Hand-over note: visit to a university coral-reef group

They need a tethered underwater vehicle with a gripper, to place and recover reef frames and samples. They will build three a year for their own experiments, and must be able to swap damaged units on a boat with hand tools.

**Work**
- Sea water to 50 m, IP68, rinsed after each dive.
- 1.3 hours per charge, with thrust power averaging a quarter of full.
- Carry 0.5 kg at least 300 mm ahead of the frame. Grip smooth pipes of 50 and 70 mm.
- Stay level while the gripper works, move sideways without turning, and head into a 0.5 m/s current.
- In transit, no part of the gripper or of what carries it may stand ahead of the frame.
- The pilot must see both the way ahead and the gripper, in the dark too.

**Handling**
- Without its tether it must fit a crate of 900 x 850 x 650 mm (length, width, height).
- Two people lift it: 32 kg at most.
- If power fails it must float up slowly, from any working depth.
- It must take a 260 N pull aft on the tether, and a 100 N knock from the side at its widest point.
- If the data link is lost for one second, or water gets in, thrust and gripper must lose power.

**What they already own**
- A 10 mm tether with one data pair and no power cores.
- Chargers for 14.8 V lithium packs.
- An action camera in a dive case, with the usual two-lug foot for an M5 screw. It must film the gripper from outside.

**Money**
Materials and bought parts should stay under 6,000 euros a vehicle. They would rather spend it on thrusters and servos than on tooling or special housings.

## Design

**What the dive asks of the vehicle**

At 50 m the pressure is 1,025 × 9.81 × 50 = 0.50 MPa. Heading into 0.5 m/s with 0.3 m² of frontal area and a drag factor of 1.2 takes ½ × 1,025 × 1.2 × 0.3 × 0.25 = 46 N, before the tether's own drag. The tether brings no power, so the energy travels on board.

**1. An open frame of plate and rail**

Two 10 mm HDPE side plates, 660 by 540, stand 500 apart on aluminium T-slot rails. A welded aluminium frame would be stiffer, but it needs jigs and can't be altered on a boat. HDPE is lighter than water, so the plates need no foam of their own. At three a year, routed plate and sawn profile need no tooling. The slots let the small lamps be moved, and the weights slide until the vehicle trims level.

**2. Eight thrusters, because the load hangs out in front**

- With 0.5 kg at full reach, 0.68 m ahead of the middle, the load alone pulls the nose down with 3.3 N·m. I estimate the centre of buoyancy 46 mm above the centre of gravity, which gives 265 N × 0.046 = 12 N·m per radian. Two vertical thrusters amidships would therefore leave the vehicle about 16 degrees nose down.
- Four vertical ones, 446 mm apart fore and aft, correct that with 3.3 / 0.446 = 7.4 N per pair. I count on 28 N each. They sit outside the plates, which leaves the middle free for housings and arm, and makes the vehicle 738 wide.
- Four level ones stand 35 degrees off the fore-and-aft line. At an estimated 20 N each they give 4 × 20 × cos 35° = 66 N ahead, and at most 46 N sideways, where two run in reverse.
- The motors are bought, sealed and oil-filled, so no shaft seal has to be made. Ducts are printed in ASA and propellers in tough resin. A 2 mm cross pin drives each propeller.
- The vertical ducts have an 8 mm foot that runs up to the ring, with a saddle between them. A side knock so goes into the plate and not through the struts alone.

**3. One tube size for every large housing**

Electronics, two battery pods and two large lamps all use acrylic tube of 100 by 88. One big housing behind the camera's high dome would lift the batteries too, and its wall would have to grow with its diameter. A common size means seven identical end flanges and three identical dome flanges, which serves the price.

With the bore 1 mm over size the wall is 5.5. For acrylic that has crept to 2 GPa, a long tube collapses at E / (4(1 − ν²)) × (t/r)³ = 579 × (5.5 / 47.25)³ = 0.91 MPa, 1.8 times the working pressure.

Cast tube strays in bore, so each end is bored to 92 for two O-rings. A 2 mm nylon cord in matching grooves locks each flange. Radial screws would load the acrylic at points. The cord spreads the 332 N of a 0.5 bar inner pressure all round.

**4. Batteries low, foam high**

Each pod holds a 14.8 V, 14 Ah pack and the speed controllers of its own side. Together they store 414 Wh. A quarter of the thrusters' rated 829 W, plus about 70 W for lamps and electronics, is 277 W. Foam sits under the top rails, and two steel weights slide on the rear sill.

**5. An arm that folds behind the front rails**

The shoulder lies 96 mm behind the front face. A 198 mm link and 250 mm from elbow to grip point reach 448, so 352 ahead of the frame. A straight arm of that length, swung upright, would hit the main housing; this one folds down upon itself, with the hand 24 mm behind the front face.

| Joint | Needed in air, full reach | Rated | Peak |
|---|---|---|---|
| Shoulder | 0.5 × 9.81 × 0.448 + 1.5 × 9.81 × 0.24 = 5.7 N·m | 7 | 14.7 |
| Elbow | about 2.4 N·m | 7 | 14.7 |

- Both joints use the same sealed servo. A fork reaches round each to its idle shaft, so two acetal bushes 53 mm apart take the tilt and the gearbox gives only torque.
- Four M3 screws clamping at 1.5 kN with 0.15 friction hold only 6 N·m, so two 3 mm dowels carry each horn's torque.
- The arm's base spans two rails only 33 mm apart. A 30 by 8 keel bar runs aft to a third, 334 mm further back. At peak torque that rail sees 14.7 / 0.334 = 44 N.
- The wrist turns in a fixed barrel with two bushes, and its servo too gives only torque.
- Steel dowels, and a horn on the shoulder's cheek, end the travel of shoulder and elbow. A leaf spring holds the folded arm without power.

**6. Soft fingers, one servo**

One servo turns the port finger, and a pair of 26-tooth gears mirrors it. Two servos would cost more and could close off centre. At 3 N·m each finger presses with 1.5 / 0.088 = 17 N. With 0.3 friction the pair holds 2 × 0.3 × 17 = 10 N, against 4.9 N of payload. The fingers are polyurethane, 95 Shore A, with three 2 mm ridges behind which a pipe seats. They open to 106 mm between the outermost ridges.

**7. Seeing the hand**

The pilot's camera tilts 30 degrees up and 60 down about the centre of a dome, so the view stays undistorted. Two large and two small lamps light the scene. The action camera looks back from a boom on the front sill, at the hand near the frame.

**8. Cables and the stop**

Every cable that enters a housing has its own penetrator, sized to its jacket. Thruster leads run over a deck under printed bridges. Arm leads loop outside the joints and are tied to the link. Relays in each pod feed thrusters and arm. They drop out after 0.5 s without the link, on a leak in any of the three main housings or the two large lamps, or at the surface stop.

- Without a probe of its own, a flooded large lamp would leave thrust and gripper on. One is glued to each lamp's lid, 0.5 mm above the flange's floor. With the vehicle level, water first fills the gap between the flanges, the dome's belly and that floor: 1.3 + 2.0 + 0.3 = 3.6 ml wet the probe. Two added cores in the lamp's lead serve it, within the same 4 mm jacket.
- The small lamps have no room for a probe, so resin fills the 1.5 ml round the lead behind the LED. Only a film is left before the lens, 26² × π / 4 × 0.2 = 106 mm³ or 0.1 ml. A failed small lamp is renewed whole, with its lead.

**How the pieces are made**

- Routed: side plates. Sawn: rails, foam, weights, keel bar.
- Laser-cut: deck and trays; the trays are folded too.
- Milled 6061, anodised: arm plates, link, forearm. Flat outlines keep most to one main set-up, with edge holes drilled in a jig.
- Turned: flanges, lids, small lamps, bushes, wrist barrel and neck.
- Printed: clamps, ducts, bulkheads and hand housing; the clamps lie flat, so that the layers run round the band.
- Bought: motors, servos, packs, domes, penetrators, computer, fasteners.

**Order of assembly**

1. Slide the slot nuts into the rails; build the front and rear gates.
2. Build lamps and housings on the bench; fill the small lamps with resin once their leads are in.
3. Build the arm; bolt it and the pods to the keel rails, and the main housing and level thrusters to theirs.
4. Fit floats and vertical thrusters to each plate.
5. Screw these seven cross rails and two bare ones to the port plate, then close with the starboard one.
6. Add gates, boom and large lamps; lead the cables into their housings and tie them down; vacuum-test every housing but the small lamps, which have no vent; trim in water.

Packs charge in place with the vent plug out. To renew one, its clamps are undone, the rear cord is pulled, and the tube is lifted over the front sill and drawn forward off the rack. On the port side the boom comes off first.

**Check against the brief**

| Target | Verdict |
|---|---|
| 50 m, IP68 | To be tested; the tubes have 1.8 times against collapse. The arm's servos are specified as sealed, but for no depth: their order must ask for 50 m |
| 1.3 h | To be tested: 414 / 277 = 1.5 h without the arm; at 1.3 h, 41 W is left for arm and losses |
| 0.5 kg at 300 mm | Arm met: 352 mm, 5.7 of 7 N·m; the fingers' hold to be tested |
| Pipes of 50 and 70 mm | To be tested; about 7 N estimated on 70 mm |
| Level, sideways, 0.5 m/s | Level and sideways: thrust suffices on paper; to be tested. Current: missed with 50 m of tether hanging in it, which adds ½ × 1,025 × 1.2 × 0.01 × 50 × 0.25 = 77 N. About half pulls on the vehicle, so it needs 46 + 38 = 84 N and has 66. Stronger level thrusters must be chosen before release, and run time and fuses worked out again for them; a weight on the tether would keep the vehicle from floating up |
| Arm behind the front | Met: the hand by 24 mm, its lead by about 20 |
| Pilot's view | To be tested in dark water |
| Action camera | Missed at full reach, where the hand lies some 90 degrees off its axis. Before release the boom's glued head, whose one screw only tilts the camera, must give way to one that aims it midway between the hand's near and far positions with the picture upright, and its view under water and the crate length checked |
| Crate | Met: about 800 x 738 x 570, boom included |
| 32 kg | Met: 27 kg estimated |
| Floats up | About 10 N light at the surface, 5 N at 50 m, estimated; 0.5 kg of steel in the hand takes 4.3 N of it; to be tested |
| 260 N on the tether | Loop met: its thread sees 130 × 19 × 0.7 / 10.7 = 162 MPa, under 316's 205; the lashing to be tested |
| 100 N side knock | To be tested |
| Stop on lost link or leak | Link met: 0.5 s. Leak met: the three main housings and the two large lamps each have a probe, and the small lamps are filled with resin but for 0.1 ml before the lens |
| Swap with hand tools | To be tested: units unbolt with hand tools, but the leads of thrusters and arm end inside the pods and those of all four lamps inside the main housing, which must then be opened and vacuum-tested again; pressed bushes and dowels need a workshop, so spares that carry them must come aboard with them already pressed in |
| 6,000 euros | Not costed: materials and bought parts must be priced before release; common tubes, routed plate, prints and the single grip servo serve it |

The boom's new head isn't in the model yet: it still has the glued one.

Weak spots that stay open:
- No cage guards the dome. A metal stop protects it near the folded pose, but with the elbow wide open only the controller keeps the arm away. A guard, or a stop for that pose too, must be added.
- Shoulder and elbow must unfold together; the controller has yet to be proved to refuse any other path.
- The arm has no brakes and may sink when power is cut. What it can strike or pinch on its way down must be worked out, and brakes fitted if that does harm.
- The fingers curl too little to wrap round a pipe, hence the ridges.

design.py (build123d, millimetres) builds the pieces and their assembly, and ends with product, the parts list, where each made piece names the folder of its shop programs. Its other words: bodies: what moves as one, the first standing still; joins: how the copies of a body hold; joints: a tree, each at 0 in the pose drawn; stops: copies that meet at the end of a range; couples: gears, screws, belts and cables; cables: drawn only; order: each copy with the way it comes from, and how far; show: about six seconds of the product at work; bends: pressed aside as the other moves; yearly: how many are made in a year; spec: the ratings, loads, sizes and flows of such a product; drives: what moves each axis; tools: tool points with their payload; balances: it walks, flies, swims or balances. Part 1 of 4:

FILE: design.py
"""Tethered work ROV: plate and rail frame, eight thrusters, dome camera, four lamps and a four-drive arm.

x runs to port, y aft from the front face, z up from the feet.
"""

import math
from collections import defaultdict, namedtuple
from functools import cache

from build123d import *


# A hole: tap is the threaded length, seat a counterbore (diameter, depth), fine the pitch where it isn't coarse, ream the reamed length.
Bore = namedtuple("Bore", "at along d depth tap seat fine ream", defaults=(0, None, 0, 0))
# A turned piece: corners (diameter, z) with z rising; grooves are (diameter, z, width).
Turned = namedtuple("Turned", "outside inside grooves", defaults=((),))
# A third figure on any corner is its radius, or its chamfer if negative.

EAST, WEST, AFT, FORE, UP, DOWN = (1, 0, 0), (-1, 0, 0), (0, 1, 0), (0, -1, 0), (0, 0, 1), (0, 0, -1)
ON_FLOOR = (Align.CENTER, Align.CENTER, Align.MIN)
SIDES = {"starboard": -1, "port": 1}


def sin(degrees):
    return math.sin(math.radians(degrees))


def cos(degrees):
    return math.cos(math.radians(degrees))


def circle_of(count, diameter, start=0):
    return [(diameter / 2 * cos(start + 360 * k / count), diameter / 2 * sin(start + 360 * k / count)) for k in range(count)]


def oblong(x0, y0, x1, y1, radius):
    return [(x0, y0, radius), (x1, y0, radius), (x1, y1, radius), (x0, y1, radius)]


# ---- Standard fasteners, A4 stainless; screws in metal threads go in with medium threadlocker
PITCH = {2.5: 0.45, 3: 0.5, 4: 0.7, 5: 0.8, 6: 1}
CLEAR = {2.5: 2.9, 3: 3.4, 4: 4.5, 5: 5.5, 6: 6.6}
BUTTON_HEADS = {2.5: (4.7, 1.3, 1.5), 3: (5.7, 1.65, 2), 4: (7.6, 2.2, 2.5)}  # ISO 7380: across, high, key
CAP_HEADS = {2.5: (4.5, 2.5, 2), 3: (5.5, 3, 2.5), 4: (7, 4, 3), 5: (8.5, 5, 4)}  # ISO 4762
PAN_HEADS = {2.2: (4.2, 1.8), 2.9: (5.5, 2.4)}
NUTS = {3: (5.5, 2.4, 3.9), 4: (7, 3.2, 5), 5: (8, 4.7, 6.2), 6: (10, 5.2, 7)}  # across flats, hexagon, with its nylon ring
WASHERS = {2.5: (8, 0.8, 2.7), 4: (12, 1, 4.3), 6: (18, 1.6, 6.4)}  # DIN 9021: across, thick, bore
M3_SEAT, M4_SEAT, M3_CLOSE = (6.2, 3.2), (8, 4.2), 3.2
KEY, KEY_TIGHT, KEY_SLIP = 3, 2.98, 3.02  # the dowels that carry torque, and their two reamed holes
SMALL_KEY, SMALL_KEY_TIGHT = 2, 1.98
PILOTS = {2.2: 1.7, 2.9: 2.3}

# ---- Frame
LENGTH, HEIGHT, SPAN, PLATE = 660, 540, 500, 10
INNER, OUTER = SPAN / 2, SPAN / 2 + PLATE
RAIL, SLOT, LIP, SLOT_ROOM, SLOT_FLOOR = 15, 4.2, 1.3, 7.4, 2.9  # 15 series T-slot profile for M4
RAIL_CORE, RAIL_TAP, SILL_HOLLOW = 3.3, 10, oblong(-6, -2.3, 6, 2.3, -0.8)
SILL_TOP, REAR_SILL_TOP = 54, 42
TOP_Z, POST_X = HEIGHT - RAIL / 2, INNER - RAIL / 2
POST_LENGTH, REAR_POST_LENGTH = HEIGHT - RAIL - SILL_TOP, HEIGHT - RAIL - REAR_SILL_TOP
SIDE_RAIL_LENGTH = LENGTH - 2 * RAIL
GATE_Y = (RAIL / 2, LENGTH - RAIL / 2)
# The rails between the plates
KEEL_Y, KEEL_Z = (122, 155, 489, 522), 37
MID_Y, MID_Z = (183, 503), 307.5
UPPER_Y, UPPER_Z = (140, 544, 588), 382
POST_SCREW_Z, SPARE_HOLE_Z, SIDE_RAIL_SCREW_Y = (94, 490), (125, 462), (102, 505)
RAIL_TIE = (66, 511)  # the hole for a tie round the top of the plate and its rail
WINDOW_TIE_Y, WINDOW_TIE_Z = (140, 458), 298  # and for one over each of two windows
# The deck keeps the two middle rails from turning under the thrusters' 1.7 N m, and carries their leads
DECK_HALF, DECK_THICK, DECK_SCREW_X = 56, 2, 49.5
DECK_OUTLINE = oblong(-DECK_HALF, MID_Y[0] - RAIL / 2, DECK_HALF, MID_Y[1] + RAIL / 2, 4)
DECK_WINDOWS = [oblong(-10, y, 10, y + 70, 8) for y in (225, 308, 391)]
BRIDGE_ROOM, BRIDGE_WALL, BRIDGE_SCREW, BRIDGE_FOOT, UPPER_BRIDGE_X = (28, 5.6), 3, 22, 4, 105  # holds four leads on a rail
KEEL_BRIDGE_X, SHOULDER_BRIDGE_X = 54.5, 97  # for the arm's leads
BRACKET, BRACKET_WIDE, BRACKET_LEG, BRACKET_HOLE = 21, 14, 4, 13
PLATE_CORNER, NOTCH, NOTCH_TOP, NOTCH_FOOT, NOTCH_RISE = 25, 42, 405, 160, 22
ARCH_Y, ARCH_HIGH = 205, 35
PLATE_OUTLINE = [
    (0, 0, PLATE_CORNER), (ARCH_Y, 0, 8), (ARCH_Y, ARCH_HIGH, 15), (LENGTH - ARCH_Y, ARCH_HIGH, 15), (LENGTH - ARCH_Y, 0, 8),
    (LENGTH, 0, PLATE_CORNER), (LENGTH, NOTCH_FOOT, 15), (LENGTH - NOTCH, NOTCH_FOOT + NOTCH_RISE, 15), (LENGTH - NOTCH, NOTCH_TOP, 20),
    (LENGTH, NOTCH_TOP, 15), (LENGTH, HEIGHT, PLATE_CORNER), (0, HEIGHT, PLATE_CORNER), (0, NOTCH_TOP, 15), (NOTCH, NOTCH_TOP, 20),
    (NOTCH, NOTCH_FOOT + NOTCH_RISE, 15), (0, NOTCH_FOOT, 15)]
LOW_WINDOW_Z, HIGH_WINDOW_Z, WINDOW_CORNER = (161, 284), (358, 398), 4
PLATE_WINDOWS = [
    *(oblong(y0, LOW_WINDOW_Z[0], y1, LOW_WINDOW_Z[1], WINDOW_CORNER) for y0, y1 in ((122, 158), (186, 466), (498, 552))),
    *(oblong(y0, HIGH_WINDOW_Z[0], y1, HIGH_WINDOW_Z[1], WINDOW_CORNER) for y0, y1 in ((158, 302), (352, 496))),
    *(oblong(y0, 18, y0 + 138, 28, WINDOW_CORNER) for y0 in (22, LENGTH - 160))]
GILLS, GILL_PITCH, GILL_WIDE, GILL_LONG, GILL_SLANT, GILL_FIRST = 13, 31.5, 10, 80, 57, (152, 100)

# ---- Floats and ties
FLOAT_X, FLOAT_DEEP, FLOAT_FRONT, FLOAT_BACK = (135, 238), 58, 66, 86  # inner and outer face; height at each end
FLOAT_BEVEL, FLOAT_BEVEL_ANGLE = 25, 54
TIE_X = {"starboard": (170,), "port": (148, 197)}
TIE_WIDE, TIE_THICK, TUNNEL, TUNNEL_IN = 4, 1.2, 7, 14  # the tie's way through the float
# Foam high and steel low float the vehicle level, and keep it light in sea water down to 50 m, where the boom's wrap is squeezed flat
SIDE_FLOAT, SIDE_FLOAT_Y, SIDE_FLOAT_SCREWS, SIDE_FLOAT_SEAT = (64, 390, 60), 325, (-150, 0, 150), (12.5, 35)
SIDE_FLOAT_HOLES = [Bore((SIDE_FLOAT[0] / 2 - RAIL / 2, y, 0), UP, CLEAR[4], SIDE_FLOAT[2], seat=SIDE_FLOAT_SEAT) for y in SIDE_FLOAT_SCREWS]
WEIGHT, WEIGHT_X, WEIGHT_SCREW = (160, 30, 16), (-65, 140), 60  # they slide along the sill, here to port against the boom's lift
WEIGHT_HOLES = [Bore((s * WEIGHT_SCREW, RAIL / 2, WEIGHT[2]), DOWN, CLEAR[4], WEIGHT[2]) for s in (-1, 1)]
PAD_THICK = 8
PAD_OUTLINE = [(-256, 1, 14), (-152, 1, 6), (-152, 16, 6), (-256, 60, 18)]

# ---- Pressure housings for 50 m, 100 x 88 tube series
TUBE, TUBE_BORE = 100, 88
MAIN_TUBE, POD_TUBE, LAMP_TUBE, TUBE_TIE_Y = 480, 445, 50, 154
SEAL_BORE, SEAL_BORE_LONG = 92, 24  # each end is bored, since the bore of cast tube strays by 1
MOUTH, MOUTH_LONG, MOUTH_CONE = 93.6, 7.5, 2.5  # wider than the O-rings, which so pass the cord's groove untouched
SPIGOT, SPIGOT_STEP, SPIGOT_LONG, FLANGE_BORE, LOCK_AT = SEAL_BORE - 0.2, MOUTH - 0.2, 23, 74, 5
# A nylon cord, fed in through a slot, lies half in the tube's groove and half in the flange's. At the relief valve's 0.5 bar it spreads the flange's
# 332 N round the acrylic with 1.3 MPa. A dowel in an open notch clocks the flange, and takes none of that load
LOCK_CORD, LOCK_CIRCLE, LOCK_WRAP, LOCK_GROOVE, LOCK_SLOT, LOCK_TAIL, LOCK_KNOB = 2, (MOUTH + SPIGOT_STEP) / 2, 335, 2.15, 2.5, 26, (5, 5)
LOCK_FLOOR, LOCK_ROOF, CLOCK_AT, CLOCK_DEEP = LOCK_CIRCLE - LOCK_CORD - 0.1, LOCK_CIRCLE + LOCK_CORD + 0.1, 1.4, 5
LOCK_SEAT = (LOCK_FLOOR, -LOCK_AT - LOCK_GROOVE / 2, LOCK_GROOVE)
CORD, GLAND_WIDE, GLAND_DEEP, PISTON_RING = 2, 2.65, 1.5, 88  # glands for 2 mm O-rings
PISTON_GROOVES = [(SEAL_BORE - 2 * GLAND_DEEP, z, GLAND_WIDE) for z in (-13.5, -19)]
COLLAR, COLLAR_LONG, LID, LID_THICK, LID_SEAT, LID_RING = 106, 14, 98, 6, 11, 78
RING, RING_THICK, DOME_COLLAR, RING_TAB, RING_TAB_OUT, DOME_RING = 118, 6, 10, 26, 3, 88
DOME, DOME_WALL, BRIM, BRIM_THICK = 45, 3.5, 100, 3
DOME_OPENING, BRIM_SEAT = 2 * DOME + 1, BRIM + 0.6
LID_SCREWS, RING_SCREWS = circle_of(6, 90, 30), circle_of(6, 109)
RACK_SCREWS = [(40 * cos(angle), 40 * sin(angle)) for angle in (30, 150, 225, 315)]
SPIGOT_END = [(SPIGOT - 1.6, -SPIGOT_LONG), (SPIGOT, 2 - SPIGOT_LONG), (SPIGOT, -MOUTH_LONG - 0.8), (SPIGOT_STEP, -MOUTH_LONG), (SPIGOT_STEP, 0)]
END_FLANGE = Turned(
    [*SPIGOT_END, (COLLAR, 0, -0.5), (COLLAR, COLLAR_LONG, -1)],
    [(FLANGE_BORE, -SPIGOT_LONG, -0.5), (FLANGE_BORE, LID_SEAT, -0.5), (LID + 0.2, LID_SEAT), (LID + 0.2, COLLAR_LONG, -0.5)],
    [*PISTON_GROOVES, LOCK_SEAT, *((COLLAR - 3, z, GLAND_WIDE) for z in (3, 8))])
DOME_FLANGE = Turned(
    [*SPIGOT_END, (RING, 0, -1), (RING, DOME_COLLAR, -0.5)],
    [(FLANGE_BORE, -SPIGOT_LONG, -0.5), (FLANGE_BORE, DOME_COLLAR, -0.5)], [*PISTON_GROOVES, LOCK_SEAT])
CLOCK_HOLE = Bore((0, -SPIGOT_STEP / 2, -CLOCK_AT), AFT, SMALL_KEY_TIGHT, CLOCK_DEEP + 1, ream=CLOCK_DEEP + 0.5)
LID_HOLES = [Bore((x, y, LID_SEAT), DOWN, 3, 9, 7.5) for x, y in LID_SCREWS]
RACK_HOLES = [Bore((x, y, -SPIGOT_LONG), UP, 3, 8, 6.5) for x, y in RACK_SCREWS]
RING_TAPS = [Bore((x, y, DOME_COLLAR), DOWN, 3, DOME_COLLAR, DOME_COLLAR) for x, y in RING_SCREWS]
RING_HOLES = [Bore((x, y, 0), UP, CLEAR[3], RING_THICK) for x, y in RING_SCREWS]
PORT, TETHER_PORT, PORT_PITCH, PORT_HEAD, TETHER_HEAD = 10, 16, 1, 15, 24  # M10 x 1 and M16 x 1 penetrators
PORTS, LAMP_PORT, LAMP_VENT = circle_of(8, 61, 90), (0, -25), (0, 25)  # 23 apart, which leaves room for a 13 mm spanner
LEAD, MOTOR_LEAD, LINK_D, TETHER_D, PORT_PLAY = 4, 5, 7, 10, 0.2  # each size of cable has its own size of penetrator
LID_BOSS, POST_STUD, STUD_LONG, LED_POST, LED_POST_LONG = 10, 6, 10, 30, 33
BLANK_LID = Turned([(LID, 0, -0.5), (LID, LID_THICK, -1)], [])
LAMP_LID = Turned([(LED_POST, -LID_BOSS, -0.5), (LED_POST, 0), *BLANK_LID.outside], [])
LID_CLEARANCE = [Bore((x, y, LID_THICK), DOWN, CLEAR[3], LID_THICK) for x, y in LID_SCREWS]


def ports(places, d=PORT):
    return [Bore((x, y, LID_THICK), DOWN, d, LID_THICK, LID_THICK, fine=PORT_PITCH) for x, y in places]


MAIN_LID_HOLES = [*LID_CLEARANCE, *ports(PORTS), *ports([(0, 0)], TETHER_PORT)]
POD_LID_HOLES = [*LID_CLEARANCE, *ports([*PORTS, (0, 0)])]
LAMP_LID_HOLES = [*LID_CLEARANCE, *ports([LAMP_PORT, LAMP_VENT])]
STUD_HOLE = Bore((0, 0, -LID_BOSS), UP, POST_STUD, STUD_LONG + 3, STUD_LONG + 1.5)
MAIN_Y, MAIN_Z = 89, 463  # front end of the tube, high enough for the wrist servo to fold under the dome
POD_X, POD_Y, POD_Z = 125, 94, 99
CLAMP_BAND, CLAMP_FOOT, CLAMP_EAR, CLAMP_PINCH, CLAMP_SCREW_X = 5, 4, 4, 9.5, 60
TUBE_SLIT, SPOT_SLIT = 5, 2  # the bands are drawn snug; the wide slit stays open on a cast tube that is under size

# ---- Racks and boards inside the housings
BULKHEAD, BULKHEAD_BORE, BULKHEAD_THICK, LEDGE, LEDGE_HIGH, LEDGE_SCREW = 86.5, 72, 5, 16, 13, (13, 13)
TRAY_WIDE, TRAY_THICK, TRAY_TOP, RACK_PLAY = 76, 2, -21, 2
# Each tray is a channel. Its sides rise at the rear and are screwed to the bulkhead's lugs, and its floor butts on the bulkhead,
# so with the tube off a battery rack hangs on 53 N of shear in each side screw and bends 0.5 at its front
TRAY_BEND, TRAY_SIDE, TRAY_EAR, TRAY_EAR_LONG, TRAY_RAMP = 2, 16, 39, 20, 60
LUG, LUG_SCREW, LUG_HOLE = (10, 12, 11), 6, 3  # wide, high, long; the screw's place along it, and its close hole in the tray
LUG_X, LUG_Z = TRAY_WIDE / 2 - TRAY_THICK, TRAY_TOP - TRAY_THICK + TRAY_EAR - LUG[1] / 2
TRAY_SCREW_Y = SPIGOT_LONG + LEDGE_SCREW[1]
STANDOFF, STANDOFF_LONG, BOARD, BOARD_CORNER, BOARD_HOLE = 4.2, 8, 1.6, 2, 2.7
VOLTS, THRUSTER_AMPS, ARM_AMPS, LINK_AMPS, LAMP_WATTS, SPOT_WATTS = 14.8, 9.4, 7, 5, 20, 6  # the currents are peaks
BOARD_Z = TRAY_TOP - TRAY_THICK + STANDOFF_LONG
CONTROL_BOARD, CONTROL_Y = (68, 130), 355
POWER_BOARD, POWER_Y = (68, 126), 285
COMPUTER, COMPUTER_Y, ETHERNET_X, USB_X = (56, 85), 215, -18, (1, 19)
CONTROL_HOLES = [(x, y) for x in (-29.5, 29.5) for y in (-60.5, 60.5)]
POWER_HOLES = [(x, y) for x in (-29.5, 29.5) for y in (-58.5, 58.5)]
COMPUTER_HOLES = [(x, y) for x in (-24.5, 24.5) for y in (-19, 39)]  # Raspberry Pi pattern, 58 x 49
MODEM, MODEM_Y, COMPASS_Y = (44, 60, 14), 80, 274  # 62 is left in front of the computer for its plugs
# A leak probe hangs under each rear bulkhead, 1.5 off the tube's floor: 10 ml of water wets it
PROBE, PROBE_IN, PROBE_Z = (10, 8, 6.5), 37, TRAY_TOP - TRAY_THICK - LEDGE_HIGH
GROMMET, GROMMET_HOLE, GROMMET_BORE, GROMMET_LIP, GROMMET_IN = 9, 6, 3, 1.5, 49
BATTERY, BATTERY_Y, STRAP_Y, STRAP_WIDE, STRAP_THICK = (62, 172, 46), 128, (82, 182), 16, 1.5
STRAP_SLOT_X, STRAP_SLOT_TOP, STRAP_SLOT = BATTERY[0] / 2, 8, STRAP_WIDE + 2  # through the bend
ESC, ESC_X, ESC_Y = (16, 38, 8), (-25.5, -8.5, 8.5, 25.5), 372
# The camera tilts about the dome's centre, where its lens stands
TILT_AT, TILT_SERVO, TILT_TAB, TILT_SCREWS = (-17.5, -DOME_COLLAR - BRIM_THICK, 0), (6.5, 16.5, 10, 17), (3.5, 1.5), (-10, 20)
TILT_HORN, TILT_HORN_HIGH, TILT_SHAFT, TILT_HORN_SCREWS = 14, 3.3, 5, [(0, -4.5), (0, 4.5)]
CAMERA_BOARD, CAMERA_BACK, CAMERA_SCREWS = (34, 34), 20, ((-14, -14), (14, 14))
MOUNT_WALL, MOUNT_FLOOR, MOUNT_PILOT, CRADLE_ARM, CRADLE_WINDOW = 5, 3, 1.95, 3, 19.6
CONTROL_SOCKETS = {
    "starboard link": (-15, 51), "port link": (15, 51), "starboard lamp": (-26, 38), "port lamp": (26, 38), "starboard spot": (-26, 28), "port spot": (26, 28),
    "tilt": (-25, 0), "computer": (14, -58), "modem": (-24, -49), "compass": (-12, -58), "leak": (-6, 60), "depth": (6, 60)}
POWER_SOCKETS = {"battery": (0, -57), "link": (-4, 22), "switch": (2, -23), "charge": (-26, -20), "arm": (22, 31), "leak": (-3, 34),
                 **{f"drive {k}": (x, 51) for k, x in enumerate(ESC_X)}, **{f"signal {k}": (x - math.copysign(4.5, x), 42) for k, x in enumerate(ESC_X)}}

# ---- Lamps
LAMP_X, LAMP_Y, LAMP_Z = 167, -6, 377
LAMP_PROBE = -36.5  # underside of the lamp's leak probe, 0.5 off the flange's floor: 3.6 ml of water wets it
LAMP_BAND_Y, LAMP_BAND_WIDE, LAMP_BAND, LAMP_FOOT = 16, 17, 6, 14
LAMP_SCREWS, LAMP_PINCH_X, LAMP_EAR_DROP = ((66, 387), (88, 387)), 64, TUBE_SLIT + 7  # the bracket behind the post
LED_POST_SHAPE = Turned([(POST_STUD, -STUD_LONG, -0.6), (POST_STUD, 0), (LED_POST, 0, -0.5), (LED_POST, LED_POST_LONG, -0.5)], [], [(4.6, -2, 2)])
LED_SCREW_X, LED_THICK = 11, 2
LED_HOLES = [Bore((s * LED_SCREW_X, 0, LED_POST_LONG), DOWN, 2.5, 8, 6.5) for s in (-1, 1)]
REFLECTOR_SHEET, REFLECTOR_HOLE = 0.8, 15
REFLECTOR = [(15, 0), (21, 5), (26.5, 12), (31, 20), (34.5, 29)]  # radius and height of its bright face
REFLECTOR_HOLES = [Bore((s * LED_SCREW_X, 0, 0), DOWN, CLEAR[2.5], REFLECTOR_SHEET) for s in (-1, 1)]
SPOT_X, SPOT_Y, SPOT_Z, SPOT, SPOT_LONG, SPOT_CUP = 199, 31, 193, 36, 50, (26, 14)
SPOT_SCREW, WINDOW, WINDOW_THICK, SPOT_CORD_DEEP = 28, 34, 4, 1.15
SPOT_BODY = Turned(
    [(SPOT, 0, -2), (SPOT, SPOT_LONG, -0.7)],
    [(PORT, 0), (PORT, 8), (PORT - PORT_PITCH, 8), (PORT - PORT_PITCH, SPOT_LONG - SPOT_CUP[1]), (SPOT_CUP[0], SPOT_LONG - SPOT_CUP[1]),
     (SPOT_CUP[0], SPOT_LONG - SPOT_CORD_DEEP), (29.8, SPOT_LONG - SPOT_CORD_DEEP), (29.8, SPOT_LONG)],
    [(31, z, 2) for z in (32.5, 36.5, 40.5)])
BEZEL_Z, BEZEL_THREAD = 43, 6
BEZEL = Turned([(42, 0, -0.5), (42, 13, -1.5)], [(SPOT, 0), (SPOT, BEZEL_THREAD), (SPOT + 0.4, BEZEL_THREAD), (SPOT + 0.4, 11), (30, 11), (30, 13, -0.5)])
CLIP_Z, CLIP_REACH = 300, 12.5

# ---- Thrusters, on bought oil-filled motors that the water cools: z runs from the tail to the propeller, x towards the mount
CAN, CAN_Z, NOSE, NOSE_Z, NOSE_SCREW_Y = 40, (11, 80), 34, 66, 11.5
SHAFT, SHAFT_Z, SHAFT_ROOM, HUB, HUB_Z = 5, (17, 99), 15, 20, (86, 102)
# A cross pin in the shaft drives the propeller by a slot that is a push fit on it: 4.8 MPa at the peak torque.
# The screw draws its washer down on the shaft's end, so no resin is clamped
DRIVE_PIN, DRIVE_PIN_Z = 14, 88.5
CAN_SHAPE = Turned([(CAN, CAN_Z[0], -1), (CAN, NOSE_Z, -0.5), (NOSE, NOSE_Z), (NOSE, CAN_Z[1], -0.5)],
                   [(0, SHAFT_Z[0] - 0.1), (SHAFT + 0.1, SHAFT_Z[0] - 0.1), (SHAFT + 0.1, CAN_Z[1])], [(CAN - 1, z, 0.9) for z in (19, 31, 48)])
TAIL_CAP = Turned([(16, 0, 14), (34, 4, 6), (34, 9), (38, 9, -0.5), (38, CAN_Z[0])], [])
NOSE_HOLES = [Bore((0, s * NOSE_SCREW_Y, CAN_Z[1]), DOWN, 3, 7, 7) for s in (-1, 1)]
SHAFT_HOLE = Bore((0, 0, SHAFT_Z[1]), DOWN, 2.5, 6.5, 6.5)
LEAD_Z, BOOT, BOOT_IN, BOOT_OUT = 27, 7, 2.5, 6
BLADES, BLADE_PITCH, HEAVE_PROPELLER, VECTOR_PROPELLER = 3, 55, 78, 64
BLADE_ROWS = [(0.22, 14, 3.2), (0.5, 22, 2.6), (0.78, 24, 2), (0.97, 13, 1.5)]  # share of the radius, chord, thickness
SLEEVE, SLEEVE_Z, SLEEVE_END, HEAVE_STRUT, VECTOR_STRUT = 44, 52, 3, 5, 3
FRONT_DUCT = [(44, 80, 1), (47, 80, 1.5), (46.5, 104, 60), (44.5, 121, 1.2), (41.5, 121, 1.2), (41, 96, 40)]
REAR_DUCT = [(50, 75, 1.5), (54, 75, 1.5), (51, 104, 80), (44, 129, 1), (41, 129, 1), (41, 96, 40)]
VECTOR_DUCT = [(35, 80, 1), (38, 80, 1), (38, 102, 60), (36.5, 116, 1), (33.8, 116, 1), (33.5, 94, 40)]
HEAVE_REACH, HEAVE_Y, HEAVE_Z, HEAVE_FOOT, PYLON = 55, (102, 548), 441, 8, 12
HEAVE_SCREWS = [(y, z) for y in (-16, 16) for z in (22, 68)]
# The foot runs up to the ring, and a saddle between them takes a knock on the ring straight into the side plate
FOOT_HALF, FOOT_Z, SADDLE_UP, RAIL_SCREW_ROOM = 23, (6, 98), 2, (9, 2.6)
VECTOR_X, VECTOR_DROP, VECTOR_ANGLE, VECTOR_HANG, VECTOR_SCREW, VECTOR_FOOT = (138, 166), 44, 35, 50, 34, 4

# ---- Arm. Bought servos: case (from the shaft back, from the shaft on, wide, high)
BIG_SERVO, WRIST_SERVO, GRIP_SERVO = (16, 50, 32, 44), (22, 22, 24, 33), (20, 35, 38, 24)
BIG_SERVO_SCREWS = [(x, y) for x in (-12, 46) for y in (-12, 12)]
WRIST_SERVO_SCREWS = [(x, y) for x in (-19, 19) for y in (-9, 9)]
GRIP_SERVO_SCREWS = [(x, y) for x in (-12, 29) for y in (-14, 14)]
HORN, HORN_HIGH, HORN_SHAFT, HORN_SCREWS, HORN_PILOT = 20, 9, 12, circle_of(4, 14), 1
HORN_SEAT, HORN_KEYS, HORN_KEY_DEEP = HORN + 0.05, circle_of(2, 14, 45), 6  # two dowels carry each horn's torque
CHEEK, CHEEK_X, BUSH, BUSH_FLANGE, BUSH_TIGHT = 6, 27, 23, 32, 0.09
# The bush's bore closes to 0.1 of play as it is pressed in; its flange is captive behind the link
CHEEK_FLANGE = 27  # a cheek's bush goes in first and centres the servo, whose screws pass outside this flange
BUSH_SHAPE, CHEEK_BUSH_SHAPE = (
    Turned([(BUSH + BUSH_TIGHT, 0.5, -0.4), (BUSH + BUSH_TIGHT, CHEEK), (wide, CHEEK), (wide, CHEEK + 1.8)], [(HORN + 0.2, 0.5, -0.3), (HORN + 0.2, CHEEK + 1.8, -0.3)])
    for wide in (BUSH_FLANGE, CHEEK_FLANGE))
SHOULDER, LINK_LONG, LINK_LEAN, FOREARM_LEAN = (96, 126), 198, -1.5, 4.5  # from here the link swings 120 degrees over the sill
LINK_X, LINK_THICK, LINK_END, LINK_WAIST = CHEEK_X + HORN_HIGH - HORN_PILOT, 10, 18, 13
# Dowels in the cheeks end both ranges: the link's heel meets one at the shoulder, and its edges meet two at the elbow
SHOULDER_SWING, ELBOW_SWING, STOP_PIN, STOP_PIN_LONG, STOP_TIGHT, STOP_REACH, HEEL = 120, 180, 6, 14, 5.98, 30, (36, 7)
LINK_EDGE = [(-HEEL[0], HEEL[1], 3), (-LINK_END, HEEL[1], 6), (-8, LINK_END, 12), (18, LINK_END, 20), (32, LINK_WAIST, 20),
             (LINK_LONG - 62, LINK_WAIST, 60), (LINK_LONG - 42, LINK_END, 60), (LINK_LONG + LINK_END, LINK_END, 17)]
LINK_OUTLINE = [*((x, -y, radius) for x, y, radius in LINK_EDGE), *LINK_EDGE[::-1]]
LINK_WINDOWS = [oblong(x0, -6.5, x1, 6.5, 6) for x0, x1 in ((24, 50), (90, LINK_LONG - 90), (LINK_LONG - 50, LINK_LONG - 24))]
LINK_TIES, LINK_TIE_ROOM, LINK_LANE = (91, LINK_LONG - 91), MOTOR_LEAD + 0.5, 8  # ties round the link and its two leads
# At each end a fork reaches from the link round the servo to its idle shaft, so that two bushes 53 apart take the tilting moment
IDLE_SHAFT, IDLE_SEAT, IDLE_FLANGE, FORK_ARM, FORK_THICK, FORK_FOOT, FORK_SCREWS = 8, 11, 15, 8, 16, (59, 83), (65, 77)
FORK_IN = CHEEK_X - BIG_SERVO[3] - 2 - LINK_X  # its faces, from the link's inner face
FORK_OUT = FORK_IN - FORK_ARM
FORK_OUTLINE = [(-9, FORK_OUT, 1), (FORK_FOOT[1], FORK_OUT, 12), (FORK_FOOT[1], HORN_PILOT), (FORK_FOOT[0], HORN_PILOT), (FORK_FOOT[0], FORK_IN, 5.5), (-9, FORK_IN, 1)]
GUARD_WALL, GUARD_LONG, GUARD_SCREWS = 2.4, (-24, 40), (16, 32)
FORK_HOLES = [Bore((0, FORK_OUT, FORK_THICK / 2), AFT, IDLE_SEAT, FORK_ARM, ream=FORK_ARM),
              *(Bore((x, FORK_OUT, FORK_THICK / 2), AFT, 3, FORK_ARM, FORK_ARM) for x in GUARD_SCREWS),
              *(Bore((x, HORN_PILOT, FORK_THICK / 2), FORE, 4, 15, 12.5) for x in FORK_SCREWS)]
IDLE_BUSH_SHAPE = Turned([(IDLE_SEAT + BUSH_TIGHT, 0.5, -0.4), (IDLE_SEAT + BUSH_TIGHT, FORK_ARM), (IDLE_FLANGE, FORK_ARM), (IDLE_FLANGE, FORK_ARM + 1.8)],
                         [(IDLE_SHAFT + 0.2, 0.5, -0.3), (IDLE_SHAFT + 0.2, FORK_ARM + 1.8, -0.3)])
FORK_SEATS = [oblong(x - 15.5, -FORK_THICK / 2 - 0.025, x + 15.5, FORK_THICK / 2 + 0.025, 3.2) for x in (sum(FORK_FOOT) / 2, LINK_LONG - sum(FORK_FOOT) / 2)]
LINK_HOLES = [Bore((end + x, y, LINK_THICK), DOWN, CLEAR[3], LINK_THICK, seat=M3_SEAT) for end in (0, LINK_LONG) for x, y in HORN_SCREWS]
LINK_KEYS = [Bore((end + x, y, LINK_THICK), DOWN, KEY_TIGHT, LINK_THICK, ream=LINK_THICK) for end in (0, LINK_LONG) for x, y in HORN_KEYS]
LINK_FORK_HOLES = [Bore((abs(end - x), 0, LINK_THICK), DOWN, CLEAR[4], LINK_THICK, seat=M4_SEAT) for end in (0, LINK_LONG) for x in FORK_SCREWS]
BASE_Z, BASE_Y, BASE_HALF, BASE_SCREW_X = KEEL_Z + RAIL / 2, (86, 165), 57, 52
BASE_TOP, CHEEK_MID = BASE_Z + CHEEK, CHEEK_X + CHEEK / 2
BASE_OUTLINE = oblong(-BASE_HALF, BASE_Y[0], BASE_HALF, BASE_Y[1], 5)
CHEEK_SCREW_Y, BRACE_Y = {"port": (93, 155), "starboard": (96, 110)}, (106, 138)
# The keel bar takes the shoulder's moment aft to the third rail
KEEL_BAR, KEEL_BAR_Y, SPACER = (30, 8), (BRACE_Y[0] - 8, KEEL_Y[2] + 8), 14
KEEL_BAR_HOLES = [Bore((0, y, KEEL_BAR[1]), DOWN, CLEAR[4], KEEL_BAR[1]) for y in (*BRACE_Y, KEEL_Y[2])]
BASE_HOLES = [*(Bore((s * BASE_SCREW_X, y, 0), UP, CLEAR[4], CHEEK) for s in (-1, 1) for y in KEEL_Y[:2]),
              *(Bore((s * CHEEK_MID, y, 0), UP, CLEAR[3], CHEEK, seat=M3_SEAT) for side, s in SIDES.items() for y in CHEEK_SCREW_Y[side]),
              *(Bore((x, y, 0), UP, 4, CHEEK, CHEEK) for x in (0, CHEEK_X + CHEEK + BRACKET_HOLE) for y in BRACE_Y)]
BAR, BAR_Z, BAR_EYE_X = (140, 13, 8), 85.5, 62
BAR_HOLES = [*(Bore((s * CHEEK_MID, 0, BAR[2]), DOWN, CLEAR[3], BAR[2], seat=M3_SEAT) for s in (-1, 1)),
             *(Bore((s * BAR_EYE_X, 0, BAR[2]), DOWN, CLEAR[4], BAR[2]) for s in (-1, 1))]


def behind_link(along, aft):
    """The y and z of a point behind the folded link."""
    return SHOULDER[0] - along * sin(LINK_LEAN) + aft * cos(LINK_LEAN), SHOULDER[1] + along * cos(LINK_LEAN) + aft * sin(LINK_LEAN)


def stop_hole(axis, angle, aside):
    """A stop's seat in a cheek, beside the link or its heel when that points this way from the axis."""
    return Bore((axis[0] + STOP_REACH * cos(angle) - aside * sin(angle), axis[1] + STOP_REACH * sin(angle) + aside * cos(angle), CHEEK), DOWN, STOP_TIGHT, CHEEK, ream=CHEEK)


# The folded arm's fork rests against a horn of the cheek, and a leaf on the horn snaps over it
CHEEK_TOP, STOP_HIGH, CATCH_HIGH, CATCH_SEAT, CATCH_SCREWS = SHOULDER[1] + 19, 70, FORK_FOOT[1] + 1.5, (22, 40), (27, 35)
# The leaf presses 0.3 into the fork's corner. It holds with 4 to 5 N m, more than the dead arm asks with the vehicle hanging nose down,
# and the shoulder pulls out of it within its rated torque
CATCH_WIDE, CATCH_THICK, CATCH_BEND, CATCH_KNEE, CATCH_EDGE = 20, 0.8, 3.2, 1 - FORK_THICK / 2, 4
CATCH_FLANK, CATCH_LEAD_IN = (9, -60), (12.5, 35)  # length and slope
CATCH_TAIL, CATCH_HOLES = CATCH_KNEE - CATCH_SEAT[1], [(CATCH_KNEE - aft, 0) for aft in CATCH_SCREWS]
SHOULDER_STOP = stop_hole(SHOULDER, LINK_LEAN + SHOULDER_SWING - 90, HEEL[1] + STOP_PIN / 2)
SHOULDER_OUTLINE = [(BASE_Y[0], BASE_TOP), (BASE_Y[1], BASE_TOP), (BASE_Y[1], 100, 20), (SHOULDER[0] + 56, CHEEK_TOP, 6), *((*behind_link(CATCH_HIGH, aft), 1) for aft in CATCH_SEAT[::-1]),
                    (*behind_link(STOP_HIGH, FORK_THICK / 2), 1), (behind_link(19, FORK_THICK / 2)[0], CHEEK_TOP, 4),
                    (SHOULDER[0] - 19, CHEEK_TOP, 8), (SHOULDER[0] - 19, SHOULDER[1] - 17, 6), (BASE_Y[0], SHOULDER[1] - 26, 6)]
SHOULDER_WINDOWS = [oblong(104, 72, 150, 100, 6), oblong(115, 160, 134, 189, 6)]
BAR_POST_OUTLINE = [(BASE_Y[0], BASE_TOP), (118, BASE_TOP), (118, 66, 4), (102, 94, 4), (BASE_Y[0], 94, 1)]


def edge_tap(y, z, along):
    return Bore((y, z, CHEEK / 2), along, 3, 10.5, 9)


SHOULDER_HOLES = [Bore((SHOULDER[0] + x, SHOULDER[1] + y, CHEEK), DOWN, CLEAR[3], CHEEK, seat=M3_SEAT) for x, y in BIG_SERVO_SCREWS]
CATCH_TAPS = [edge_tap(*behind_link(CATCH_HIGH, aft), (sin(LINK_LEAN), -cos(LINK_LEAN), 0)) for aft in CATCH_SCREWS]
BRACE_TAPS = [Bore((y, BASE_TOP + BRACKET_HOLE, CHEEK), DOWN, 4, CHEEK, CHEEK) for y in BRACE_Y]
BASE_TAPS = {side: [*(edge_tap(y, BASE_TOP, AFT) for y in ys), edge_tap(BASE_Y[0], BAR_Z, EAST)] for side, ys in CHEEK_SCREW_Y.items()}
# From here on, z runs up the wrist axis from the underside of the elbow plate.
ELBOW, ELBOW_SCREW_Y, ELBOW_FRONT, ELBOW_BACK = (52, -45), (-4, 15), -18.5, 27
WEB_Y, WEB_SCREW_X, WEB_SCREW_Z = 22.5, (-16, 12), (-8, -33)  # the web braces the plate on its cheek; behind the barrel
WEB_OUTLINE = [(CHEEK_X, 0), (-24, 0), (-24, -14, 4), (8, -40, 6), (CHEEK_X, -40)]
WEB_TAPS = [*(edge_tap(x, 0, FORE) for x in WEB_SCREW_X), *(edge_tap(CHEEK_X, z, WEST) for z in WEB_SCREW_Z)]
ELBOW_PLATE_OUTLINE = oblong(-CHEEK_X - CHEEK, ELBOW_FRONT, CHEEK_X + CHEEK, ELBOW_BACK, 1.5)
ELBOW_PLATE_HOLES = [*(Bore((x, y, CHEEK), DOWN, CLEAR[3], CHEEK) for x, y in [*WRIST_SERVO_SCREWS, *((x, WEB_Y) for x in WEB_SCREW_X)]),
                     *(Bore((s * CHEEK_MID, y, CHEEK), DOWN, CLEAR[3], CHEEK) for s in (-1, 1) for y in ELBOW_SCREW_Y)]
ELBOW_CHEEK_OUTLINE = [(-9, -46, 4), (25, -46, 6), (25, -82, 6), (35, -100, 5), (70, -100, 5), (70, -24, 10), (ELBOW_BACK, 0), (-9, 0)]
GUARD_CHEEK_OUTLINE = [(-9, -46, 4), (13, -46, 4), (20, -14, 6), (20, 0), (-9, 0)]
ELBOW_STOPS = [stop_hole(ELBOW, LINK_LEAN + FOREARM_LEAN + swing - 90, s * (LINK_END + STOP_PIN / 2)) for swing, s in ((0, -1), (ELBOW_SWING, 1))]
# If the elbow opens too early, a bar on the guard cheek lands on the dome's metal ring, with the acrylic still 2.8 clear; behind the starboard lamp
DOME_STOP_OUTLINE = [(3, -41, 3), (15, -41, 3), (20, -14, 6), (20, 8, 6), (14, 40, 6), (14, 53, 0.5), (11, 53, 2), (3, 20, 6)]
DOME_STOP_HOLES = [Bore((9, z, CHEEK), DOWN, 4.1, CHEEK) for z in (-7, -35)]
DOME_STOP_TAPS = [hole._replace(d=4, tap=CHEEK) for hole in DOME_STOP_HOLES]
ELBOW_HOLES = [Bore((ELBOW[0] + y, ELBOW[1] - x, CHEEK), DOWN, CLEAR[3], CHEEK, seat=M3_SEAT) for x, y in BIG_SERVO_SCREWS]
WEB_HOLES = [Bore((WEB_Y, z, CHEEK), DOWN, CLEAR[3], CHEEK, seat=M3_SEAT) for z in WEB_SCREW_Z]
ELBOW_TAPS = [edge_tap(y, 0, FORE) for y in ELBOW_SCREW_Y]
FOREARM_HALF, FOREARM_Y, FOREARM_Z, FOREARM_WALL, FOREARM_END, FOREARM_EDGE, PANEL = 27.5, (-11, 17), (-162, -50), 4, 13, 0.8, 3
# The barrel stands still under the plate. The forearm's neck turns in its two bushes and hangs on the upper one by its head,
# so the wrist servo gives only torque, through two dowels that slide in its horn
BARREL, BARREL_LONG, BARREL_FLANGE, BARREL_FLANGE_THICK, BARREL_STEP = 36, 32, 49, 4, -7.8
BARREL_SHAPE = Turned([(BARREL, -BARREL_LONG, -0.5), (BARREL, -BARREL_FLANGE_THICK), (BARREL_FLANGE, -BARREL_FLANGE_THICK), (BARREL_FLANGE, 0)],
                      [(BUSH, -BARREL_LONG, -0.4), (BUSH, BARREL_STEP, -0.4), (BUSH_FLANGE + 0.1, BARREL_STEP), (BUSH_FLANGE + 0.1, 0, -0.3)])
BARREL_FLATS = oblong(-BARREL_FLANGE / 2 - 1, ELBOW_FRONT, BARREL_FLANGE / 2 + 1, -ELBOW_FRONT, 1)
BARREL_HOLES = [Bore((x, y, 0), DOWN, CLEAR[3], BARREL_FLANGE_THICK) for x, y in WRIST_SERVO_SCREWS]
SLIT, SLIT_TOP, EAR, EAR_ROOT, PINCH_Y, PINCH_Z = 2, -14, 5, -12.2, -14.7, (-20, -27.5)  # two screws draw the barrel onto its lower bush
EAR_NOTCHES = [oblong(x, -BARREL_LONG - 6, x + 13, SLIT_TOP, 3.2) for x in (-EAR - 13, EAR)]
PINCH_HOLES = [hole for z in PINCH_Z for hole in (
    Bore((EAR, PINCH_Y, z), WEST, CLEAR[2.5], EAR - SLIT / 2), Bore((-EAR, PINCH_Y, z), EAST, 2.5, EAR - SLIT / 2, EAR - SLIT / 2))]
NECK, NECK_HEAD, NECK_HEAD_Z, NECK_FLOOR = HORN, 28, (-5.9, -1.9), CHEEK - HORN_HIGH - 0.2
NECK_SHAPE = Turned([(NECK, FOREARM_Z[1], -0.5), (NECK, NECK_HEAD_Z[0]), (NECK_HEAD, NECK_HEAD_Z[0]), (NECK_HEAD, NECK_HEAD_Z[1], -0.4)],
                    [(0, NECK_FLOOR), (HORN + 0.5, NECK_FLOOR), (HORN + 0.5, NECK_HEAD_Z[1])])
NECK_SCREWS, NECK_KEYS, NECK_KEY_DEEP = circle_of(4, 13, 45), circle_of(2, 14), 5
NECK_HEAD_HOLES = [Bore((x, -y, NECK_FLOOR), DOWN, KEY_TIGHT, NECK_KEY_DEEP + 2, ream=NECK_KEY_DEEP + 0.5) for x, y in HORN_KEYS]
NECK_FOOT_HOLES = [*(Bore((x, y, FOREARM_Z[1]), UP, KEY_TIGHT, NECK_KEY_DEEP + 2, ream=NECK_KEY_DEEP + 0.5) for x, y in NECK_KEYS),
                   *(Bore((x, y, FOREARM_Z[1]), UP, 3, 10, 8.5) for x, y in NECK_SCREWS)]
PANEL_HALF = FOREARM_HALF - FOREARM_WALL
PANEL_Z, HOLLOW_Z, PANEL_SCREW_Z, HAND_SCREWS = (FOREARM_Z[0] + 2, FOREARM_Z[1] - 4), (FOREARM_Z[0] + FOREARM_END, FOREARM_Z[1] - FOREARM_END), (-141, -71), ((-16, 3), (16, 3))
PANEL_SEAT, FOREARM_HOLLOW = oblong(-PANEL_HALF, PANEL_Z[0], PANEL_HALF, PANEL_Z[1], 2.5), oblong(-PANEL_HALF, HOLLOW_Z[0], PANEL_HALF, HOLLOW_Z[1], 5.5)
FOREARM_DRAINS = [Bore((0, FOREARM_Y[1], z), FORE, 6, FOREARM_WALL) for z in PANEL_SCREW_Z]
FOREARM_HOLES = [*(Bore((x, y, FOREARM_Z[1]), DOWN, CLEAR[3], FOREARM_END) for x, y in NECK_SCREWS),
                 *(Bore((x, y, FOREARM_Z[0]), UP, 4.5, FOREARM_END) for x, y in NECK_SCREWS),  # the driver's way to the neck's screws
                 *(Bore((x, y, FOREARM_Z[1]), DOWN, KEY_SLIP, FOREARM_END, ream=FOREARM_END) for x, y in NECK_KEYS),
                 *(Bore((x, y, FOREARM_Z[0]), UP, 4, 11, 8.5) for x, y in HAND_SCREWS),
                 *(Bore((s * FOREARM_HALF, 2, z), (-s, 0, 0), 2.4, FOREARM_WALL + 0.5) for s in (-1, 1) for z in PANEL_SCREW_Z)]
HAND_HALF, HAND_ROOF, HAND_FRONT, HAND_FOOT, HAND_EDGE, PIVOT_Z = 34, 8, 6, -228, 1, -206
HAND_DRAIN, HAND_DRAINS = 2.5, ((-10, 13), (10, 13))  # from the grip servo's axis
TEETH, MODULE, GEAR_WIDE, BACKLASH, PIN = 26, 1, 8, 0.08, 6
PIVOT_X, GEAR_BORE, PIN_BEARING = TEETH * MODULE / 2, PIN - 0.02, PIN + 0.1
GRIP_Y = FOREARM_Y[0] + HAND_FRONT + GRIP_SERVO[3]  # back of the grip servo
GEAR_Y, FINGER_THICK, COVER_THICK, END_PLAY = GRIP_Y + 4, 16, 7.6, 0.4
FINGER_BACK = GEAR_Y + FINGER_THICK
COVER_Y = FINGER_BACK + END_PLAY
GEAR_BLANK = Turned([((TEETH + 2) * MODULE, 0), ((TEETH + 2) * MODULE, GEAR_WIDE)], [(PIN, 0), (PIN, GEAR_WIDE)])
GEAR_KEYS = [Bore((x, y, GEAR_WIDE), DOWN, KEY_TIGHT, GEAR_WIDE, ream=GEAR_WIDE) for x, y in HORN_KEYS]
DRIVE_GEAR_HOLES = [*(Bore((x, y, GEAR_WIDE), DOWN, M3_CLOSE, GEAR_WIDE) for x, y in HORN_SCREWS[::2]), *GEAR_KEYS]
SECOND_GEAR_HOLES = [*(Bore((x, y, GEAR_WIDE), DOWN, 3, GEAR_WIDE, GEAR_WIDE) for x, y in HORN_SCREWS[1::2]), *GEAR_KEYS]
DOWELS, DOWEL_END, FINGER_KEYS, KEY_END, FINGER_SEAT = {"port": 20, "starboard": 32}, 20, {"port": 16, "starboard": 12}, 12.5, (5.8, 3.5)
# The fingers are soft polyurethane, 95 Shore A. A pipe settles against a ridge of each: at the rated torque and a friction of 0.3
# the pair then holds one of 50 mm with 11 N, and one of 70 mm with 7 N
FINGER_GAP, FINGER_WIDE, FINGER_Z, FINGER_TIP, FINGER_SKIN, FINGER_LAP_Z = 6, 44, (-319, -224), 6, 2.6, -235
RIBS, RIB_FIRST, RIB_PITCH, RIB, RIB_SLANT, RIB_CORNER, FINGER_SOLID = 6, -243, 10, 2, 16, 2.1, 13  # round corners for the mill
RIDGE, RIDGE_CREST, RIDGE_ROOT, RIDGE_Z, RIDGE_BACK = 2, 1.2, 2.6, (-273, -295, -316), 4  # set back between the fingers
FINGER_TAPER, FINGER_HUB = (FINGER_WIDE - FINGER_TIP) / (FINGER_Z[1] - FINGER_Z[0]), FINGER_THICK - GEAR_WIDE
LAP_SCREWS = [(x, (FINGER_Z[1] + FINGER_LAP_Z) / 2) for x in (13, 40)]  # each finger is lapped onto a metal hub
COVER_SCREW, COVER_SEATS, COVER_DRAIN = (-25, -184), (17, 16), 4
# The dowels run in the housing's wall and in the cover, between which the gears keep them
HOUSING_BEARING = [Bore((-PIVOT_X, GEAR_Y - END_PLAY, PIVOT_Z), FORE, PIN_BEARING, 11)]
COVER_BEARINGS = [Bore((s * PIVOT_X, COVER_Y, PIVOT_Z), AFT, PIN_BEARING, 4.2) for s in (-1, 1)]

# ---- Camera boom and tether loop
BOOM_ROOT, BOOM_SWING, BOOM_RISE, BOOM_LONG, BOOM_TUBE, BOOM_WALL = (165, 14, 70), 40, 40, 200, 16, 1.5
BOOM_SOCKET, BOOM_SOCKET_LONG, BOOM_END, BOOM_SCREW_X, BOOM_FOOT = 24, 30, 184, (126, 142), 4
BOOM_LEG, BOOM_LEG_SCREWS = 10, [(x, SILL_TOP - 1.5 * RAIL) for x in (126, 174)]  # behind the sill
PRONG, PRONG_GAP, PRONG_END = 3, 3.2, 7.5  # action-camera fork for an M5 screw
CAMERA_NOD, CAMERA_LIFT, CAMERA_BODY = 28, 40, (62, 36, 50)

CAMERA_BUTTON, CASE_TOP = (-CAMERA_BODY[0] / 2 - 2.5, -7, CAMERA_LIFT + 15), CAMERA_LIFT + CAMERA_BODY[2] / 2 + 3
CASE_LATCH, LATCH_Y, LATCH_PINS = (30, 24, 3.5), -3, (-11, 5)  # the latch is shut over two pins of the case
WRAP_ROWS = [(-52, 12, 0), (-25, 24, 0), (10, 26, 0), (45, 28, 0), (75, 26, 0), (110, 29, 0), (145, 26, 0), (168, 33, -5), (185, 29, -3), (193, 18, 0)]
WRAP_TIES, WRAP_WAIST = (10, 75, 145), 26
LOOP_AT, LOOP_WIDE, LOOP_SLANT, LOOP_OUT, LOOP_ROD, LOOP_BEND, LOOP_IN, LOOP_THREAD = (475, 56), 80, 12, 26, 6, 12, 21, 30
LOOP_LEGS = [(LOOP_AT[0] + k * cos(LOOP_SLANT), LOOP_AT[1] - k * sin(LOOP_SLANT)) for k in (0, LOOP_WIDE)]

PLATE_HOLES = [Bore((y, z, PLATE), DOWN, d, PLATE) for d, places in (
    (CLEAR[4], [*((y, KEEL_Z) for y in KEEL_Y), *((y, MID_Z) for y in MID_Y), *((y, UPPER_Z) for y in UPPER_Y),
                *((y, TOP_Z) for y in SIDE_RAIL_SCREW_Y), *((y, z) for y in GATE_Y for z in POST_SCREW_Z + SPARE_HOLE_Z), *LAMP_SCREWS, RAIL_TIE,
                *((y, WINDOW_TIE_Z) for y in WINDOW_TIE_Y), *((mid + y, HEAVE_Z + z) for mid in HEAVE_Y for y, z in HEAVE_SCREWS)]),
    (CLEAR[LOOP_ROD], LOOP_LEGS)) for y, z in places]


# ======== Sketches and features that many pieces use

def outline(corners, plane=Plane.XY):
    """A polygon with its corners rounded or chamfered."""
    with BuildSketch(plane) as sketch:
        turn = sum(a[0] * b[1] - b[0] * a[1] for a, b in zip(corners, [*corners[1:], corners[0]]))
        Polygon(*[c[:2] for c in (corners if turn > 0 else corners[::-1])], align=None)
        for x, y, size in (c for c in corners if len(c) > 2):
            corner = sketch.vertices().sort_by_distance((x, y, 0))[0]
            fillet(corner, size) if size > 0 else chamfer(corner, -size)
    return sketch.sketch


def across(y):
    """The x-z plane at y; it extrudes aft with a negative amount."""
    return Plane.XZ.offset(-y)


def turn(shape):
    """Revolves a turned piece's section and cuts its grooves."""
    inside = list(shape.inside) or [(0, shape.outside[0][1]), (0, shape.outside[-1][1])]
    if inside[0][1] > shape.outside[0][1]:
        corners = [(0, shape.outside[0][1]), *shape.outside, *inside[::-1]]
    else:
        corners = [*shape.outside, *inside[::-1]]
    revolve(outline([(c[0] / 2, *c[1:]) for c in corners], Plane.XZ), Axis.Z)
    for d, z, wide in shape.grooves:
        groove(d, d + 20, z, wide)


def groove(inner, outer, z, high):
    revolve(outline([(inner / 2, z), (outer / 2, z), (outer / 2, z + high), (inner / 2, z + high)], Plane.XZ), Axis.Z, mode=Mode.SUBTRACT)


def core_of(hole):
    if hole.ream:
        return round(hole.d) - 0.2
    return round(hole.d - (hole.fine or PITCH[hole.d]), 2) if hole.tap else hole.d


@cache
def hole_shape(d, core, depth, tap, seat):
    steps = [*([seat] if seat else []), *([(d, tap)] if tap else []), *([(core, depth)] if tap < depth else [])]
    corners, z = [(0, -1)], -1
    for wide, end in steps:
        corners, z = [*corners, (wide / 2, z), (wide / 2, end)], end
    with BuildPart() as cutter:
        revolve(outline([*corners, (0, depth + 0.3 * core)], Plane.XZ), Axis.Z)
    return cutter.part


def drill(holes):
    """Holes with the drill's point; threads stand at their major diameter."""
    cutters = [Plane(h.at, z_dir=h.along).location * hole_shape(h.d, core_of(h), h.depth, h.tap or h.ream, h.seat) for h in holes]
    add(cutters, mode=Mode.SUBTRACT)


def rod(at, along, d, long, mode=Mode.ADD):
    with Locations(Plane(at, z_dir=along)):
        Cylinder(d / 2, long, align=ON_FLOOR, mode=mode)


def block(x, y, z, mode=Mode.ADD):
    with Locations((sum(x) / 2, sum(y) / 2, sum(z) / 2)):
        Box(abs(x[1] - x[0]), abs(y[1] - y[0]), abs(z[1] - z[0]), mode=mode)


def hexagon(flats, z, high, mode=Mode.ADD):
    extrude(outline(circle_of(6, flats / cos(30)), Plane.XY.offset(z)), high, mode=mode)


def seat_for_bush(x, y):
    """A bored seat through a cheek, with a lead-in on each face."""
    with Locations((x, y, 0)):
        add(bush_seat(), mode=Mode.SUBTRACT)


@cache
def bush_seat():
    with BuildPart() as seat:
        turn(Turned([(BUSH + 0.8, 0), (BUSH, 0.4), (BUSH, CHEEK - 0.4), (BUSH + 0.8, CHEEK)], []))
    return seat.part


# ======== Frame

def make_side_plate():
    with BuildPart() as plate:
        extrude(outline(PLATE_OUTLINE), PLATE)
        for window in PLATE_WINDOWS:
            extrude(outline(window), PLATE, mode=Mode.SUBTRACT)
        with BuildSketch():
            with Locations(GILL_FIRST), GridLocations(GILL_PITCH, 0, GILLS, 1, align=Align.MIN):
                SlotOverall(GILL_LONG, GILL_WIDE, rotation=GILL_SLANT)
        extrude(amount=PLATE, mode=Mode.SUBTRACT)
        drill(PLATE_HOLES)
    return plate.part


def rail_section(cells):
    """Outline and cores of a rail that is one or two cells high."""
    half, lip, room = RAIL / 2, RAIL / 2 - LIP, SLOT_ROOM / 2
    flank = [(SLOT / 2, half), (SLOT / 2, lip), (room, lip), (room, room + 0.9), (SLOT_FLOOR - 0.9, SLOT_FLOOR)]
    slot = [*flank, *((-u, v) for u, v in flank[::-1])]
    cores = [(0, RAIL * (k - (cells - 1) / 2)) for k in range(cells)]
    corners = []
    for angle, faces in ((0, cores[-1:]), (90, cores[::-1]), (180, cores[:1]), (270, cores)):
        for k, (x, y) in enumerate(faces):
            run = [(half - 0.6, half), *slot] if k == 0 else list(slot)
            run += [(0.6 - half, half)] if k == len(faces) - 1 else []
            corners += [(round(x + u * cos(angle) - v * sin(angle), 3), round(y + u * sin(angle) + v * cos(angle), 3)) for u, v in run]
    return corners, cores


def rail_taps(length):
    return [Bore((0, 0, s * length / 2), (0, 0, -s), 4, RAIL_TAP + 3, RAIL_TAP) for s in (-1, 1)]


def make_rail(length, cells=1, tapped=False):
    corners, cores = rail_section(cells)
    with BuildPart() as rail:
        extrude(outline(corners), length / 2, both=True)
        with Locations(*cores):
            Hole(RAIL_CORE / 2)
        if cells > 1:
            extrude(outline(SILL_HOLLOW), length / 2, both=True, mode=Mode.SUBTRACT)
        if tapped:
            drill(rail_taps(length))
    return rail.part


def make_cross_rail():
    return make_rail(SPAN, tapped=True)


def make_sill():
    return make_rail(SPAN, cells=2)


def make_post():
    return make_rail(POST_LENGTH)


def make_rear_post():
    return make_rail(REAR_POST_LENGTH)


def make_side_rail():
    return make_rail(SIDE_RAIL_LENGTH)


def make_deck():
    with BuildPart() as deck:
        extrude(outline(DECK_OUTLINE), DECK_THICK)
        for window in DECK_WINDOWS:
            extrude(outline(window), DECK_THICK, mode=Mode.SUBTRACT)
        with Locations(*((s * DECK_SCREW_X, y) for s in (-1, 1) for y in MID_Y)):
            Hole(CLEAR[4] / 2)
    return deck.part


def make_cable_bridge():
    """Its origin lies under its screw, and it reaches towards -x."""
    (near, far), high = (s * BRIDGE_ROOM[0] / 2 - BRIDGE_SCREW for s in (1, -1)), BRIDGE_ROOM[1]
    top = high + BRIDGE_WALL
    with BuildPart() as bridge:
        extrude(outline([(5, 0), (5, BRIDGE_FOOT, 1), (near + BRIDGE_WALL, BRIDGE_FOOT), (near + BRIDGE_WALL, top, 2.5), (far - BRIDGE_WALL, top, 2.5),
                         (far - BRIDGE_WALL, 0), (far, 0), (far, high, 1), (near, high, 1), (near, 0)], Plane.XZ), RAIL / 2, both=True)
        drill([Bore((0, 0, 0), UP, CLEAR[4], BRIDGE_FOOT)])
    return bridge.part


def float_tunnels(side):
    x = [SIDES[side] * at for at in TIE_X[side]]
    deep = TUNNEL_IN + TUNNEL / 2
    return [*(Bore((at, 0, -TUNNEL_IN), AFT, TUNNEL, deep) for at in x), *(Bore((at, TUNNEL_IN, 0), DOWN, TUNNEL, deep) for at in x)]


def float_facets(side):
    """The sloping underside and the inner bevel, each as a point and the way it faces."""
    s, slope = SIDES[side], math.degrees(math.atan2(FLOAT_BACK - FLOAT_FRONT, FLOAT_DEEP))
    under = Vector(0, -sin(slope), -cos(slope))
    bevel = under * cos(FLOAT_BEVEL_ANGLE) + Vector(-s * sin(FLOAT_BEVEL_ANGLE), 0, 0)
    return [(Vector(s * (FLOAT_X[0] + FLOAT_BEVEL), 0, -FLOAT_FRONT), way) for way in (under, bevel)]


def make_float(side):
    with BuildPart() as foam:
        block([SIDES[side] * x for x in FLOAT_X], (0, FLOAT_DEEP), (-FLOAT_BACK, 0))
        for at, way in float_facets(side):
            split(bisect_by=Plane(at, z_dir=way), keep=Keep.BOTTOM)
        drill(float_tunnels(side))
    return foam.part


def make_starboard_float():
    return make_float("starboard")


def make_port_float():
    return make_float("port")


def make_side_float():
    with BuildPart() as foam:
        Box(*SIDE_FLOAT, align=ON_FLOOR)
        drill(SIDE_FLOAT_HOLES)
    return foam.part


def make_trim_weight():
    with BuildPart() as weight:
        Box(*WEIGHT, align=ON_FLOOR)
        drill(WEIGHT_HOLES)
    return weight.part


def make_top_pad():
    with BuildPart() as pad:
        extrude(outline(PAD_OUTLINE), PAD_THICK)
    return pad.part
